# Vacuum cup for panel-handling robots

**Who needs it and why**
- Robot integrators lift sheet metal and plastic mouldings that seldom lie flat or square.
- They need a vacuum suction cup that gives in height and angle. When it wears, they want to replace only what wears and leave the mount on the robot.

**What it must do**
- Lift 8.5 kg hanging square to the face at 60 kPa of vacuum, with a safety factor of 2.
- Take a pull of 226 N at 90 kPa without coming off its mount.
- Work from 20 to 90 kPa, drawn by the customer's ejector.
- Shorten by at least 20 mm when it grips.
- Seal on panels up to 8° out of square, and on curves down to 100 mm radius.
- Let go when vented, also after a grip at 90 kPa.
- Keep scraps over 1 mm out of the vacuum line.
- Work at 0 to 70 °C on dry or lightly oiled parts.

**What it must fit**
- A male 1/8 NPT pipe end on the robot, which is its only support.
- The 25 mm open spanner that line fitters carry.
- Height up to 60 mm; mass up to 150 g.
- Cups stand at 100 mm centres and must not touch, even while gripping.

**Service**
- A worn cup is changed in five minutes with one hand tool.

**Business**
- 8,000 a year.
- Factory cost up to €10 complete, with tooling spread over three years.
- We make vacuum components, with our own machining, plastics and rubber moulding, sheet-metal work, toolroom and assembly. Regular suppliers cover castings, forgings, sintered parts, springs, coatings and standard hardware.

The designer's answer:

## What the lift asks of the cup

8.5 kg with a factor of 2 is 8.5 × 9.81 × 2 = 167 N. At 60 kPa that needs 2,780 mm² of working area, a circle of 59.5 mm. The 226 N at 90 kPa needs only 2,510 mm², so the 60 kPa lift sets the diameter and the 90 kPa pull sets the strength of the mount.

The lip has to be larger than that circle, because a folding bellows doesn't use its whole lip area. A lip of 76 mm on a panel 8° out of square has one edge 10.7 mm higher than the other. On a curve of 100 mm radius, its edge has to follow 7.5 mm of height.

## One and a half folds

A flat cup is cheaper and lower, but it has no fold to give 20 mm of stroke or to take up 10.7 mm across the lip. Another full fold, with cones like mine, adds about 21 mm. That makes the cup 71 mm tall against the 60 mm allowed. One and a half folds come to 50.3 mm.

From the work upwards there is a flared lip 77.4 mm across, a waist, a rim of 82.2 mm, and a cone that runs in to the shoulder. The waist is 63 mm outside with a 2 mm wall. I take the middle of that wall, 61.1 mm, as the working diameter: 2,930 mm² gives 176 N at 60 kPa and 264 N at 90 kPa. The lip encloses more, but the folded rubber pushes back, so a pull test must settle it.

The lip thins from about 2 mm near the waist to 1.3 mm at its edge, so that it follows a curve. The rim is a hoop 3.7 mm thick and 4.1 mm high, which keeps the fold round while the walls of about 2 mm beside it bend.

## Ending the stroke and letting go

The stroke ends when the folded walls meet a stop ring under the roof, where the rubber is 4 mm thick. Four ribs cross that ring, 27.4 mm above the work. The lip and the lower cone lie between them when closed and take up 3 to 4 mm, which leaves about 24 mm of stroke.

Closed, the roof comes close to the panel. If it settled there, it would shut the air hole, and venting would not free the part. The ribs therefore run on inward almost to the hole and stand 1.8 mm under the roof. Around the hole they leave (50 − 12) × 1.8 = 68 mm² open when they touch the work. Four low lugs under the rim keep the folded faces from sticking together.

## Rubber that can be changed

Rubber bonded to a metal insert makes a strong joint, but every worn cup would take its mount with it. A plain snap fit can be changed, but only the rubber's own hoop stiffness would keep it on. I use the snap for assembly and a split ring for the load.

The fitting's foot, 45.8 mm across, snaps into a groove inside the rubber collar. The ring closes around the outside. Beside the foot, its 52 mm jaw squeezes the collar from 4 to 3.1 mm. Above this neck the collar has a bead up to 6 mm thick, shut into a 5.3 mm space. To come off, it would have to force its way through the 3.1 mm gap, which widens, to 5.1 mm at most, only over about 8 mm at each split. The cup therefore holds by form, and an oil film matters little.

The vacuum helps too. Over the 43.4 mm spigot it presses cup and fitting together with 1,480 mm² × 0.09 N/mm² = 133 N. Without that help, the bead puts 226 N on about 320 mm² of ledge, or 0.7 MPa.

A steel hose band would be cheaper than a ring, but it squeezes the collar without hooking the fitting. My ring also hooks the fitting: a flange 50 mm across sits in a groove inside it. The flange is round, so the ring can close at any angle.

## Moulded ring, turned fitting

The €10 decides how the ring is made. If milling takes three minutes a half at €60 an hour, two aluminium halves use €6 of it. If two injection moulds cost €16,000, they add €0.67 a set over 24,000 sets. The halves are PA6-GF30, drawn along the screws with 0.6° of draft. They need two moulds, because one half takes the screw heads and the other the nuts.

The fitting has a volume of 17.3 cm³. In steel it would weigh 136 g and use nearly the whole 150 g; in 6061-T6 aluminium it weighs 47 g. A casting would still need its thread, foot, spigot and filter seat cut, so I turn it from bar, mill the hexagon and anodise it black. Foot, spigot and seat are turned from the cup side in one chucking, so they run true to each other.

The cup is compression moulded in NBR of about 50 Shore A, which stands mineral oil; natural rubber swells in it. Slides form the waist and the collar's outside. They draw first, so that the collar is free to stretch 47/43, or 9%, off the metal that forms its groove.

## The port carries load and air

The port is a straight 1/8 NPSF thread, 10.7 mm long, which takes the tapered male pipe. With only 4 mm engaged, about 59 mm² of thread carries 226 N, or 4 MPa. The hexagon is 25 mm across flats and 7 mm high. The ring ends level with its foot, so the spanner has the whole height.

Under the port sits a bought filter washer, 18.5 × 14 × 2 mm, with 0.6 mm openings. Its nitrile rim is pressed into an 18.2 mm seat. A 0.5 mm space behind the washer lets the whole mesh draw air.

## Screws in plastic

Two stock M4 × 18 screws close the ring. The halves meet on pads at the screws, so the pads set the squeeze on the rubber and not the fitter's hand. At 0.25 N m above the nut's drag, each screw pulls about 0.25 / (0.2 × 0.004) = 310 N and presses the plastic under its head with 14 MPa. That is a light preload on a shaking robot, so the nuts are lock nuts.

## Putting it together and changing a cup

The filter goes into the fitting first, then the cup snaps over the foot; water on the collar eases it. The nuts are pressed into their half. Both halves come in from the sides, and the screws go in from one side.

To change a cup, the fitter takes out two screws with a 3 mm key, parts the ring and peels the collar off. The fitting stays on the pipe.

## Check against the brief

**Lift and pull.** The 8.5 kg lift is to be tested: the calculated 176 N against 167 N is a thin margin, and leaves out the rubber's own spring. If the cup falls short, its waist has to widen. The mount's 226 N is to be tested; I estimate that the collar lets go at about 300 N.

**Movement and sealing.** Stroke is about 24 mm against 20 mm, to be tested at 20 kPa, where the fold closes least. Sealing from 20 to 90 kPa, at 8° and on a 100 mm radius, is to be tested, as is release after 90 kPa.

**Size and mass.** Height is met at 50.3 mm of the 60 allowed, and mass at about 105 g of 150. The rim is 82.2 mm relaxed. I estimate 89 mm closed, which clears the 100 mm spacing, to be measured.

**Connections and filter.** Pipe thread and spanner size are met; a plain NPT end needs sealant in this port. The filter is met: its 0.6 mm openings are 0.85 mm from corner to corner, against scraps over 1 mm.

**Environment and service.** The materials suit 0 to 70 °C and light oil; how well the ring keeps its squeeze at 70 °C is to be tested. The five-minute change needs one key and is to be timed.

**Cost.** Not costed, so the €10 isn't shown. Before release, every part, the assembly and all moulds, spread over 24,000 sets, have to be priced. The moulded ring, stock screws and bought filter serve it.

**Weak spots.** The single thread takes every side knock as well as the load; I have to ask the integrators for the side force and work out the thread's bending from it. The cup has no swivel, so a twisting part scrubs the lip. The ring needs two different moulds, and polyamide will lose some of the screws' preload in time. What remains must stay above the 40 to 90 N that the collar takes, which a long soak at 70 °C has to show.

design.py (build123d, millimetres) builds the pieces and their assembly, and ends with product, the parts list, where each made piece names the folder of its shop programs. Its other words: bodies: what moves as one, the first standing still; joins: how the copies of a body hold; joints: a tree, each at 0 in the pose drawn; holds_by: the pair that keeps a setting, or hand, or load; order: each copy with the way it comes from, and how far; show: about six seconds of the product at work; flexes: a piece that bends as the hinge; part_of: the larger machine; yearly: how many are made in a year; spec: the ratings, loads, sizes and flows of such a product; turn: leaves its place by turning; tools: tool points with their payload.

FILE: design.py
"""Bellows suction cup of one and a half folds, on a clamp-ring fitting with a 1/8 NPSF port and a mesh filter."""
import math

from build123d import *


HEIGHT = 50.3  # lip to port face
STROKE = 24  # until the closed fold lies on the stop ring under the roof
FOLD_STROKE = 15  # the lower fold's share; the upper cone gives the rest
TILT = 10  # each way
BEND_Z = 8.5
HEAD_TURN = -57  # the clamp's split and two corners of the hexagon, from +x
CUP_TURN = -43  # the cup's first lug, from +x

# Bellows cup, heights from the lip
LIP_D = 77.4
LIP_EDGE = 1
LIP_SOLE_D = 76.2  # where the lip first touches
LIP_LAND = 0.3
WAIST_CORNER_D = 60  # where the two cones would meet
WAIST_Z = 10.3
WAIST_R = 4
UNDER_RIM_D = 77
RIM_D = 82.2
RIM_Z = 18.7
RIM_H = 4.1
LEDGE_D = 77.2
SHOULDER_D = 61.4
SHOULDER_Z = 32
INNER_WAIST_CORNER_D = 53.4  # leaves a wall of 2.1 in the fold and 1.4 near the lip's edge
INNER_WAIST_R = 6
FOLD_CORNER_D = 76.2  # inside of the rim
FOLD_R = 1.5
ROOF_D = 44
ROOF_Z = 29.2
STOP_BORE = 48  # a heavier ring under the collar and the clamp ends the stroke
STOP_D = 61
STOP_Z = 28
STOP_R = 2
COLLAR_D = 55
COLLAR_BORE = 43
COLLAR_Z = 37
COLLAR_MOUTH_D = 46  # wider than the fitting's foot
COLLAR_LEAD = 2.9  # so long that the collar spreads under a hand's push and does not roll in
FLOOR_Z = 31.6  # leaves the foot room to pass the collar's bead
GROOVE_D = 47
GROOVE_TOP = 33.8
GROOVE_R = 0.5
BOSS_D = 22
BOSS_STEM_D = 20.4
AIR_HOLE_D = 15
DIMPLE_D = 6
DIMPLE_PCD = 35
DIMPLE_DEPTH = 1
LUGS = 4  # and as many ribs and dimples
LUG_W = 5
LUG_H = 0.5
LUG_FOOT_Z = 14
LUG_END_D = 80
RIB_W = 3
RIB_H = 0.6  # under the stop ring
RIB_BORE = AIR_HOLE_D + 1  # the ribs run on under the roof to the air hole

# Fitting, heights from its foot
FOOT_H = 1
FOOT_Z = GROOVE_TOP - 0.1 - FOOT_H
FITTING_H = HEIGHT - FOOT_Z
HEX_AF = 25  # for a 25 mm spanner
HEX_CORNER_R = HEX_AF / math.sqrt(3)
HEX_H = 7
HEX_CHAMFER = 30
HEX_ROOT_R = 0.5
DISC_D = 44.8
DISC_R = 0.4
DISC_TOP = FITTING_H - HEX_H
FLANGE_D = 50  # runs all round in the ring's groove, so the ring shuts at any angle
FLANGE_T = 1  # at its edge
FLANGE_Z = 6.8
FLANGE_TOP = FLANGE_Z + FLANGE_T
FLANK = 10  # degrees, on the flange and inside the ring: lead-in and draft
FLANK_SLOPE = math.tan(math.radians(FLANK))
SPIGOT_D = COLLAR_BORE + 0.4  # stretches the collar
SPIGOT_H = FLANGE_Z - (FLANGE_D - SPIGOT_D) / 2 * FLANK_SLOPE
DISC_Z = FLANGE_TOP + (FLANGE_D - DISC_D) / 2 * FLANK_SLOPE
FOOT_D = COLLAR_MOUTH_D - 0.2  # snaps under the collar's bead
FOOT_LEAD = 0.7
FOOT_R = 0.15
LEAD = 30  # degrees from the axis, on the foot and the filter's seat
LEAD_SLOPE = math.tan(math.radians(LEAD))
NOSE_D = FOOT_D - 2 * FOOT_LEAD * LEAD_SLOPE
RECESS_D = BOSS_D + 0.6  # clears the boss, so the vacuum holds the whole neck on
RECESS_Z = COLLAR_Z + 0.1 - FOOT_Z
RECESS_LEAD = 0.6
EDGE = 0.3
PORT_D = 10.05  # 1/8-27 NPSF, ASME B1.20.3: the flat roots of the Dryseal form at a pitch diameter of 9.44
PORT_MINOR_D = 8.75  # its full crests, which seal in the roots of the male thread
PORT_PITCH = 25.4 / 27
PORT_SINK_D = 10.3

# Filter washer of the 1/2 inch size: 30 mesh cloth in a nitrile rim. It is pushed straight into its seat, where the rim
# seals and holds it while the cup is off; the cup's boss stands behind it
FILTER_D = 18.5
FILTER_BORE = 14
FILTER_T = 2
FILTER_R = 0.4
MESH_D = 17
MESH_T = 0.4
MESH_PITCH = 0.85
MESH_GAP = 0.6
SEAT_D = FILTER_D - 0.3
SEAT_LEAD = 0.6
SEAT_MOUTH_D = SEAT_D + 2 * SEAT_LEAD * LEAD_SLOPE
SEAT_Z = RECESS_Z + FILTER_T
PLENUM_D = FILTER_BORE  # lets the whole mesh draw air
PLENUM_H = 0.5
PORT_Z = SEAT_Z + PLENUM_H

# Clamp halves, heights from their underside; the split lies along x
RING_Z = SHOULDER_Z + 0.1
RING_H = HEIGHT - HEX_H - RING_Z
RING_D = 61.6
RING_BORE = 47.2
SKIRT_H = 5.1
SKIRT_R = 2
CROWN_D = 49.4  # where the slope would meet the top
CROWN_Z = RING_H - 0.1
CROWN_R = 6
HEEL_R = 1.4
EAR_SPAN = 75
EAR_R = 17
EAR_X = EAR_SPAN / 2 - EAR_R
EAR_TOP_R = 6
EAR_BLEND_R = 5
SPLIT = 1.1
SPLIT_R = 0.5
# The jaw squeezes the collar's root against the foot from 4 to 3.1. The bead above is 6 wide and lies on both,
# so the cup holds its rated 226 N by form, also when it is oily.
JAW_D = 52
JAW_H = 1.7
JAW_LEAD = 0.6
GRIP_D = COLLAR_D - 1  # with the spigot it squeezes the bead from 6 to 5.3
GRIP_Z = 2.5
GRIP_TOP = 5.3  # leaves room over the collar for the displaced rubber
TRAP_D = FLANGE_D + 0.6  # the groove for the flange; the rib under it takes the push of the closed bellows
TRAP_Z = FOOT_Z + FLANGE_Z + FLANGE_T / 2 - RING_Z
TRAP_H = FLANGE_T + 0.2  # at its bottom; 0.15 of play at each flank
FLARE_W = COLLAR_D + 1  # jaw and grip open toward the split and slide over the collar
FLARE_L = 7  # runs out inside the jaw
FLARE = 35  # degrees from the screws
ROOT_R = 0.5  # corners that the rubber meets
DRAFT = 0.6  # along the screws
SCREW_SPAN = 63
SCREW_Z = RING_H / 2
SCREWS = [(-SCREW_SPAN / 2, SCREW_Z), (SCREW_SPAN / 2, SCREW_Z)]
SCREW_HOLE_D = 4.5  # ISO 273, medium
PAD_INSET = 1  # the halves meet on pads that follow the ears: they set the squeeze and take the screws' preload
PAD_X = 30  # well clear of the rubber that swells into the split
POCKET_D = 7.7
POCKET_R = 0.15
HEAD_SEAT = 5.6  # from the middle of the split
NUT_SEAT = 3.2
NUT_POCKET_AF = 7.1  # for an ISO 10511 M4 nut
CRUSH_RIB_R = 0.5
CRUSH_RIB_H = 0.25  # three ribs keep the nut in its pocket while the screw is out
NUT_MOUTH = 7  # where the hexagon opens into a round mouth
NUT_MOUTH_D = 8.3  # passes the nut's corners

# Screw ISO 4762 M4 in the stock length of 18, and lock nut ISO 10511 M4. Tighten to 0.25 N m over the nut's drag:
# that gives 310 N, of which the collar takes 40 to 90, and 14 MPa on the polyamide.
SCREW_D = 4
SCREW_L = 18
SCREW_TIP = 0.45
HEAD_D = 7
HEAD_H = 4
HEAD_R = 0.9
SOCKET_AF = 3
SOCKET_DEPTH = 2.2
NUT_AF = 7
NUT_H = 3.2
NUT_LOCK_D = 6.6
NUT_LOCK_H = 1.8
NUT_LOCK_EDGE = 0.5

CHAMFER_SLOPE = math.tan(math.radians(HEX_CHAMFER))
ON_FLOOR = (Align.CENTER, Align.CENTER, Align.MIN)


def corners(sketch, *points):
    """The sketch's vertices at these points."""
    return [sketch.vertices().sort_by_distance((*p, 0))[0] for p in points]


def cup_outside():
    """The cup's outer half section, filled to the axis: lip, waist, rim, cone, shoulder and collar."""
    waist = (WAIST_CORNER_D / 2, WAIST_Z)
    with BuildSketch() as section:
        Polygon((0, 0), (LIP_SOLE_D / 2, 0), (LIP_D / 2, LIP_EDGE), waist, (UNDER_RIM_D / 2, RIM_Z),
                (RIM_D / 2, RIM_Z), (RIM_D / 2, RIM_Z + RIM_H), (LEDGE_D / 2, RIM_Z + RIM_H),
                (SHOULDER_D / 2, SHOULDER_Z), (COLLAR_D / 2, SHOULDER_Z), (COLLAR_D / 2, COLLAR_Z), (0, COLLAR_Z), align=None)
        fillet(corners(section, waist), WAIST_R)
    return section.sketch


def cup_room():
    """Half section of the room inside the bellows; the wall thins toward the lip's edge."""
    waist = (INNER_WAIST_CORNER_D / 2, WAIST_Z)
    fold = (FOLD_CORNER_D / 2, RIM_Z + RIM_H / 2)
    eaves = (STOP_D / 2, STOP_Z)
    with BuildSketch() as section:
        Polygon((0, 0), (LIP_SOLE_D / 2 - LIP_LAND, 0), waist, fold, eaves, (STOP_BORE / 2, STOP_Z), (ROOF_D / 2, ROOF_Z), (0, ROOF_Z), align=None)
        fillet(corners(section, waist), INNER_WAIST_R)
        fillet(corners(section, fold), FOLD_R)
        fillet(corners(section, eaves), STOP_R)
    return section.sketch


def cup_neck():
    """Half section of the recess between collar and boss, undercut on both sides."""
    groove = [(GROOVE_D / 2, FLOOR_Z), (GROOVE_D / 2, GROOVE_TOP)]
    stem = [(BOSS_STEM_D / 2, GROOVE_TOP), (BOSS_STEM_D / 2, FLOOR_Z)]
    with BuildSketch() as section:
        Polygon(*groove, (COLLAR_BORE / 2, GROOVE_TOP), (COLLAR_BORE / 2, COLLAR_Z - COLLAR_LEAD), (COLLAR_MOUTH_D / 2, COLLAR_Z),
                (BOSS_D / 2, COLLAR_Z), (BOSS_D / 2, GROOVE_TOP), *stem, align=None)
        fillet(corners(section, *groove, *stem), GROOVE_R)
    return section.sketch


def cup_lug():
    """Keeps the underside of the fold from sticking to the lip's back; it runs out above the waist."""
    slope = (UNDER_RIM_D - WAIST_CORNER_D) / 2 / (RIM_Z - WAIST_Z)
    foot = WAIST_CORNER_D / 2 + (LUG_FOOT_Z - WAIST_Z) * slope
    with BuildPart() as lug:
        with BuildSketch(Plane.XZ):
            Polygon((foot - LUG_H / 2, LUG_FOOT_Z), (UNDER_RIM_D / 2 + LUG_H, RIM_Z - LUG_H), (LUG_END_D / 2, RIM_Z - LUG_H),
                    (LUG_END_D / 2, RIM_Z + LUG_H), (UNDER_RIM_D / 2, RIM_Z + LUG_H), align=None)
        extrude(amount=LUG_W / 2, both=True)
    return lug.part


def cup_rib():
    """From the air hole across the stop ring: holds the roof off the work, and leaves the air a way to and from the closed fold."""
    with BuildPart() as rib:
        with BuildSketch(Plane.XZ):
            Polygon((RIB_BORE / 2, ROOF_Z + RIB_H), (RIB_BORE / 2 + RIB_H, STOP_Z - RIB_H),
                    (STOP_D / 2 + 2 * RIB_H, STOP_Z - RIB_H), (STOP_D / 2, ROOF_Z + RIB_H), align=None)
        extrude(amount=RIB_W / 2, both=True)
    return rib.part


def make_bellows_cup():
    outside, room, neck, lug, rib = cup_outside(), cup_room(), cup_neck(), cup_lug(), cup_rib()
    with BuildPart() as cup:
        with BuildSketch(Plane.XZ):
            add(outside)
            add([room, neck], mode=Mode.SUBTRACT)
            Rectangle(AIR_HOLE_D, 2 * HEIGHT, mode=Mode.SUBTRACT)
        revolve(axis=Axis.Z)
        with BuildSketch(Plane.XY.offset(FLOOR_Z)):
            with PolarLocations(DIMPLE_PCD / 2, LUGS):
                Circle(DIMPLE_D / 2)
        extrude(amount=-DIMPLE_DEPTH, mode=Mode.SUBTRACT)
        with PolarLocations(0, LUGS):
            add(lug)
            add(rib)
    return cup.part


def make_fitting():
    with BuildPart() as fitting:
        # Foot, spigot, flange and disc
        foot = [(FOOT_D / 2, FOOT_LEAD), (FOOT_D / 2, FOOT_H)]
        flange = [(FLANGE_D / 2, FLANGE_Z), (FLANGE_D / 2, FLANGE_TOP)]
        disc = [(DISC_D / 2, DISC_Z), (DISC_D / 2, DISC_TOP)]
        with BuildSketch(Plane.XZ) as section:
            Polygon((0, 0), (NOSE_D / 2, 0), *foot, (SPIGOT_D / 2, FOOT_H), (SPIGOT_D / 2, SPIGOT_H), *flange, *disc, (0, DISC_TOP), align=None)
            fillet(corners(section, *foot), FOOT_R)
            chamfer(corners(section, *flange), EDGE)
            fillet(corners(section, *disc), DISC_R)
        revolve(axis=Axis.Z)
        # Hexagon, with a fillet at its root and a cone over its corners
        with BuildSketch(Plane.XY.offset(DISC_TOP)):
            RegularPolygon(HEX_CORNER_R, 6)
        extrude(amount=HEX_H)
        fillet(fitting.edges().filter_by(GeomType.LINE).filter_by(Plane.XY).group_by(Axis.Z)[-2], HEX_ROOT_R)
        with BuildSketch(Plane.XZ):
            reach = (DISC_D - HEX_AF) / 2
            Polygon((HEX_AF / 2, FITTING_H), (DISC_D / 2, FITTING_H - reach * CHAMFER_SLOPE), (DISC_D / 2, FITTING_H), align=None)
        revolve(axis=Axis.Z, mode=Mode.SUBTRACT)
        # Air way: recess for the boss, seat for the filter, plenum and port
        with BuildSketch(Plane.XZ):
            Polygon((0, 0), (RECESS_D / 2 + RECESS_LEAD, 0), (RECESS_D / 2, RECESS_LEAD), (RECESS_D / 2, RECESS_Z),
                    (SEAT_MOUTH_D / 2, RECESS_Z), (SEAT_D / 2, RECESS_Z + SEAT_LEAD), (SEAT_D / 2, SEAT_Z), (PLENUM_D / 2, SEAT_Z),
                    (PLENUM_D / 2, PORT_Z), (PORT_D / 2, PORT_Z), (PORT_D / 2, FITTING_H - (PORT_SINK_D - PORT_D) / 2),
                    (PORT_SINK_D / 2, FITTING_H), (0, FITTING_H), align=None)
        revolve(axis=Axis.Z, mode=Mode.SUBTRACT)
    return fitting.part


def leaning(x=0):
    """An upright plane along the split that leans by the draft: flat tops turned about its upright fall away from the split."""
    return Plane.XZ.shift_origin((x, 0, 0)).rotated((-DRAFT, 0, 0))


def upright(plane):
    return Axis(plane.origin, plane.y_dir)


def outside_bore(edge):
    return math.hypot((edge @ 0.5).X, (edge @ 0.5).Y) > RING_BORE / 2 + 0.01


def clamp_room():
    """The ring's inside, from below: the jaw under the collar's bead, the grip on the bead, the rib, the groove for the flange."""
    bore = RING_BORE / 2
    rib_z = GRIP_TOP + (GRIP_D / 2 - bore) * FLANK_SLOPE
    mouth = TRAP_H / 2 + (TRAP_D / 2 - bore) * FLANK_SLOPE
    jaw = [(JAW_D / 2, JAW_LEAD), (JAW_D / 2, JAW_H)]
    grip = [(GRIP_D / 2, GRIP_Z), (GRIP_D / 2, GRIP_TOP)]
    trap = [(bore, rib_z), (bore, TRAP_Z - mouth), (TRAP_D / 2, TRAP_Z - TRAP_H / 2), (TRAP_D / 2, TRAP_Z + TRAP_H / 2), (bore, TRAP_Z + mouth)]
    with BuildPart() as room:
        # A flare at each split, under the cone of the rib
        with BuildSketch(Plane.XY.offset(-RING_H)):
            with Locations((0, SPLIT / 2)):
                Trapezoid(FLARE_W, FLARE_L, 90 - FLARE, align=(Align.CENTER, Align.MIN))
            Rectangle(FLARE_W, SPLIT)
        extrude(amount=2 * RING_H)
        with BuildSketch(Plane.XZ):
            Polygon((0, -RING_H), (RING_D / 2, -RING_H), (RING_D / 2, rib_z - (RING_D / 2 - bore) * FLANK_SLOPE), (bore, rib_z), (0, rib_z), align=None)
        revolve(axis=Axis.Z, mode=Mode.INTERSECT)
        with BuildSketch(Plane.XZ) as section:
            Polygon((0, -RING_H), (JAW_D / 2 + JAW_LEAD, -RING_H), (JAW_D / 2 + JAW_LEAD, 0), *jaw, *grip, *trap,
                    (bore, 2 * RING_H), (0, 2 * RING_H), align=None)
            fillet(corners(section, *jaw, *grip), ROOT_R)
            fillet(corners(section, *trap), EDGE)
        revolve(axis=Axis.Z)
    return room.part


def clamp_half():
    """Half the ring with its two ears, on the +y side of the split."""
    below = -2 * HEEL_R
    room = clamp_room()
    with BuildPart() as half:
        # Ears: round pads with a rounded edge on top
        with BuildSketch(leaning(EAR_X)) as ear:
            Polygon((0, below), (EAR_R, below), (EAR_R, RING_H), (0, RING_H), align=None)
            fillet(corners(ear, (EAR_R, RING_H)), EAR_TOP_R)
        revolve(axis=upright(leaning(EAR_X)), revolution_arc=180)
        mirror(about=Plane.YZ)
        # Ring: skirt, slope and crown
        with BuildSketch(Plane.XZ) as ring:
            Polygon((0, below), (RING_D / 2, below), (RING_D / 2, SKIRT_H), (CROWN_D / 2, CROWN_Z), (0, CROWN_Z), align=None)
            fillet(corners(ring, (RING_D / 2, SKIRT_H)), SKIRT_R)
            fillet(corners(ring, (CROWN_D / 2, CROWN_Z)), CROWN_R)
            Rectangle(RING_BORE, 4 * RING_H, mode=Mode.SUBTRACT)
        revolve(axis=Axis.Z, revolution_arc=180)
        Cylinder(RING_BORE / 2, 4 * RING_H, rotation=(0, 0, -90), mode=Mode.SUBTRACT)
        split(bisect_by=Plane.XZ.offset(-SPLIT / 2), keep=Keep.BOTTOM)
        # The ring swells into the ears
        valleys = [e for e in half.edges().filter_by(GeomType.BSPLINE) if outside_bore(e) and (e @ 0.5).Y > EAR_R / 2]
        fillet(valleys, EAR_BLEND_R)
        # Drafted underside with a rounded heel
        split(bisect_by=Plane.XY.rotated((DRAFT, 0, 0)))
        fillet([e for e in half.faces().sort_by(Axis.Z)[0].edges() if outside_bore(e) and (e @ 0.5).Y > SPLIT], HEEL_R)
        # Rounded edges of the split
        fillet([e for e in half.edges().group_by(Axis.Y)[0] if outside_bore(e)], SPLIT_R)
        # Inside, stop pads and screw holes
        add(room, mode=Mode.SUBTRACT)
        with BuildSketch(Plane.XZ) as pads:
            tip, top = EAR_SPAN / 2 - PAD_INSET, RING_H - PAD_INSET
            Polygon((PAD_X, PAD_INSET), (tip, PAD_INSET), (tip, top), (PAD_X, top), align=None)
            fillet(corners(pads, (tip, top)), EAR_TOP_R - PAD_INSET)
            fillet(corners(pads, (PAD_X, PAD_INSET), (tip, PAD_INSET), (PAD_X, top)), SPLIT_R)
            mirror(about=Plane.YZ)
        extrude(amount=-SPLIT / 2)
        with BuildSketch(Plane.XZ):
            with Locations(SCREWS):
                Circle(SCREW_HOLE_D / 2)
        extrude(amount=-EAR_R, mode=Mode.SUBTRACT)
    return half.part


def make_head_half():
    blank = clamp_half()
    with BuildPart() as half:
        add(blank)
        with BuildSketch(Plane.XZ.offset(-HEAD_SEAT)):
            with Locations(SCREWS):
                Circle(POCKET_D / 2)
        extrude(amount=EAR_R, dir=(0, 1, 0), taper=-DRAFT, mode=Mode.SUBTRACT)
        fillet(half.edges(Select.NEW).filter_by(GeomType.BSPLINE), POCKET_R)
        fillet(half.edges().filter_by(GeomType.CIRCLE).filter_by(lambda e: abs(e.radius - POCKET_D / 2) < 0.01), (POCKET_D - HEAD_D) / 2)
    return half.part


def make_nut_half():
    blank = clamp_half()
    with BuildPart() as half:
        add(blank)
        with BuildSketch(Plane.XZ.offset(-NUT_MOUTH)):
            with Locations(SCREWS):
                Circle(NUT_MOUTH_D / 2)
        extrude(amount=EAR_R, dir=(0, 1, 0), taper=-DRAFT, mode=Mode.SUBTRACT)
        fillet(half.edges(Select.NEW).filter_by(GeomType.BSPLINE), POCKET_R)
        with BuildSketch(Plane.XZ.offset(-NUT_SEAT)):
            with Locations(SCREWS):
                RegularPolygon(NUT_POCKET_AF / 2, 6, major_radius=False, rotation=30)
        extrude(amount=NUT_MOUTH - NUT_SEAT, dir=(0, 1, 0), taper=-DRAFT, mode=Mode.SUBTRACT)
        with BuildSketch(Plane.XZ.offset(-NUT_SEAT)):
            with Locations(SCREWS):
                with PolarLocations(NUT_POCKET_AF / 2 - CRUSH_RIB_H + CRUSH_RIB_R, 3):
                    Circle(CRUSH_RIB_R)
        extrude(amount=NUT_H, dir=(0, 1, 0), taper=DRAFT)
    return half.part


def make_screw():
    with BuildPart() as screw:
        Cylinder(HEAD_D / 2, HEAD_H, align=ON_FLOOR)
        fillet(screw.edges().sort_by(Axis.Z)[-1], HEAD_R)
        with Locations((0, 0, -SCREW_L)):
            Cylinder(SCREW_D / 2, SCREW_L, align=ON_FLOOR)
        chamfer(screw.edges().sort_by(Axis.Z)[0], SCREW_TIP)
        with BuildSketch(Plane.XY.offset(HEAD_H)):
            RegularPolygon(SOCKET_AF / 2, 6, major_radius=False, rotation=30)
        extrude(amount=-SOCKET_DEPTH, mode=Mode.SUBTRACT)
    return screw.part


def make_nut():
    land = NUT_AF / 2 - 0.1
    with BuildPart() as nut:
        with BuildSketch():
            RegularPolygon(NUT_AF / 2, 6, major_radius=False, rotation=30)
        extrude(amount=NUT_H)
        with BuildSketch(Plane.XZ):
            Polygon((SCREW_D / 2, 0), (land, 0), (land + 1, CHAMFER_SLOPE), (land + 1, NUT_H - CHAMFER_SLOPE),
                    (land, NUT_H), (SCREW_D / 2, NUT_H), align=None)
        revolve(axis=Axis.Z, mode=Mode.INTERSECT)
        # Collar with the nylon ring
        with BuildSketch(Plane.XY.offset(NUT_H)):
            Circle(NUT_LOCK_D / 2)
            Circle(SCREW_D / 2, mode=Mode.SUBTRACT)
        extrude(amount=NUT_LOCK_H)
        chamfer(nut.edges().group_by(Axis.Z)[-1].sort_by(SortBy.RADIUS)[-1], NUT_LOCK_EDGE)
    return nut.part


def make_mesh_filter():
    # Woven wire cloth; the weave is drawn flat
    count = math.ceil(FILTER_BORE / MESH_PITCH)
    grid = GridLocations(MESH_PITCH, MESH_PITCH, count, count).local_locations
    with BuildPart() as mesh:
        with BuildSketch():
            Circle(MESH_D / 2)
            with Locations([spot for spot in grid if spot.position.length < (FILTER_BORE - MESH_PITCH) / 2]):
                Rectangle(MESH_GAP, MESH_GAP, mode=Mode.SUBTRACT)
        extrude(amount=MESH_T / 2, both=True)
    return mesh.part


def make_filter_rim():
    with BuildPart() as rim:
        Cylinder(FILTER_D / 2, FILTER_T)
        fillet(rim.edges().filter_by(GeomType.CIRCLE), FILTER_R)
        Hole(FILTER_BORE / 2)
        Cylinder(MESH_D / 2, MESH_T, mode=Mode.SUBTRACT)
    return rim.part


if __name__ == "__main__":
    fitting = Rot(0, 0, HEAD_TURN) * Pos(0, 0, FOOT_Z)
    seat = fitting * Pos(0, 0, SEAT_Z - FILTER_T / 2)
    ring = Rot(0, 0, HEAD_TURN) * Pos(0, 0, RING_Z)
    screw, nut = make_screw(), make_nut()
    assembly = Compound(children=[
        Rot(0, 0, CUP_TURN) * make_bellows_cup(),  # Bellows cup-1
        fitting * make_fitting(),  # Fitting-1
        seat * make_mesh_filter(),  # Mesh filter-1
        seat * make_filter_rim(),  # Filter rim-1
        ring * Rot(0, 0, 180) * make_head_half(),  # Head half-1
        ring * make_nut_half(),  # Nut half-1
        *[ring * Pos(x, -HEAD_SEAT, z) * Rot(90, 0, 0) * screw for x, z in SCREWS],  # Screw
        *[ring * Pos(x, NUT_SEAT, z) * Rot(-90, 0, 0) * nut for x, z in SCREWS],  # Nut
    ])

UP, DOWN = [0, 0, 1], [0, 0, -1]
NUT_SIDE = [-math.sin(math.radians(HEAD_TURN)), math.cos(math.radians(HEAD_TURN)), 0]
HEAD_SIDE = [-v for v in NUT_SIDE]
YELLOW = "#ffe22e plastic"
FILTER = f"filter washer {FILTER_D:g} x {FILTER_BORE:g} x {FILTER_T:g}, stainless 30 mesh in a nitrile rim"

# The cup has no drive, cable or board. An ejector on the robot draws 20 to 90 kPa of vacuum at the port;
# the air goes from the lip through the boss, the mesh and the plenum. The rubber is guide and return spring.
product = {
    "name": "Bellows suction cup with clamp-ring fitting",
    "yearly": 8000,
    "part_of": "robot's vacuum gripper",
    "pieces": {
        "Bellows cup": {"folder": "bellows_cup", "material": "rubber NBR", "finish": "black rubber"},
        "Fitting": {"folder": "fitting", "material": "aluminium 6061-T6", "finish": "black anodised",
                    "threads": [{"male": False, "d": PORT_D, "pitch": PORT_PITCH, "from": [0, 0, FITTING_H], "to": [0, 0, PORT_Z]}]},
        "Head half": {"folder": "head_half", "material": "PA6-GF30", "finish": YELLOW},
        "Nut half": {"folder": "nut_half", "material": "PA6-GF30", "finish": YELLOW},
        "Mesh filter": {"bought": FILTER, "material": "stainless steel 304", "finish": "stainless steel", "grams": 0.3},
        "Filter rim": {"bought": FILTER, "material": "rubber NBR", "finish": "black rubber", "grams": 0.3},
        "Screw": {"bought": "ISO4762 M4x18", "finish": "blackened steel"},
        "Nut": {"bought": "ISO10511 M4", "finish": "blackened steel"},
    },
    # The cup is one piece: its lip stays on the work and its neck goes with the head; it is listed under the lip
    "bodies": {
        "lip": ["Bellows cup-1"],
        "head": ["Fitting-1", "Mesh filter-1", "Filter rim-1", "Head half-1", "Nut half-1", "Screw-1", "Screw-2", "Nut-1", "Nut-2"],
    },
    "joins": [["Fitting-1", "Bellows cup-1", "snap"], ["Head half-1", "Bellows cup-1", "clamp"], ["Nut half-1", "Bellows cup-1", "clamp"],
              ["Nut-1", "Nut half-1", "press"], ["Nut-2", "Nut half-1", "press"], ["Filter rim-1", "Fitting-1", "press"]],
    "joints": [{"name": "bellows", "type": "turn-slide", "on": "lip", "moves": "head", "at": [0, 0, BEND_Z], "axis": DOWN, "about": [0, 1, 0],
                "range": {"slide": [0, STROKE], "turn": [-TILT, TILT]}, "flexes": "Bellows cup-1", "holds_by": "load"}],
    "tools": [{"on": "Bellows cup-1", "at": [0, 0, 0], "payload_kg": 8.5}],  # 167 N at 60 kPa, with a safety factor of 2
    "order": [
        {"put": ["Fitting-1"]},
        {"put": ["Mesh filter-1", "Filter rim-1"], "from": DOWN, "travel": 15},
        {"put": ["Bellows cup-1"], "from": DOWN, "travel": 15},
        {"group": "nut side", "steps": [{"put": ["Nut half-1"]}, {"put": ["Nut-1", "Nut-2"], "from": NUT_SIDE, "travel": 20}]},
        {"put": ["@nut side"], "from": NUT_SIDE, "travel": 40},
        {"put": ["Head half-1"], "from": HEAD_SIDE, "travel": 40},
        {"put": ["Screw-1", "Screw-2"], "from": HEAD_SIDE, "travel": 40},
    ],
    "show": [
        {"move": {"bellows.turn": TILT}, "seconds": 0.8},
        {"move": {"bellows.turn": -TILT}, "seconds": 1.2},
        {"move": {"bellows.turn": 0}, "seconds": 0.8},
        {"move": {"bellows.slide": FOLD_STROKE}, "seconds": 1.2},
        {"move": {"bellows.slide": FOLD_STROKE}, "seconds": 0.8},
        {"move": {"bellows.slide": 0}, "seconds": 1.2},
    ],
    "spec": {
        "size": [RIM_D, RIM_D, HEIGHT],
        "grams": 123,
        "mates": [["Fitting-1", "1/8 NPT"]],  # the port is straight NPSF, which takes a tapered male NPT
        "loads": [{"on": "Bellows cup-1", "newtons": 226, "way": DOWN}],
        "flows": [{"of": "air", "bar": -0.9, "in": [0, 0, WAIST_Z], "out": [0, 0, HEIGHT - 1]}],
    },
}
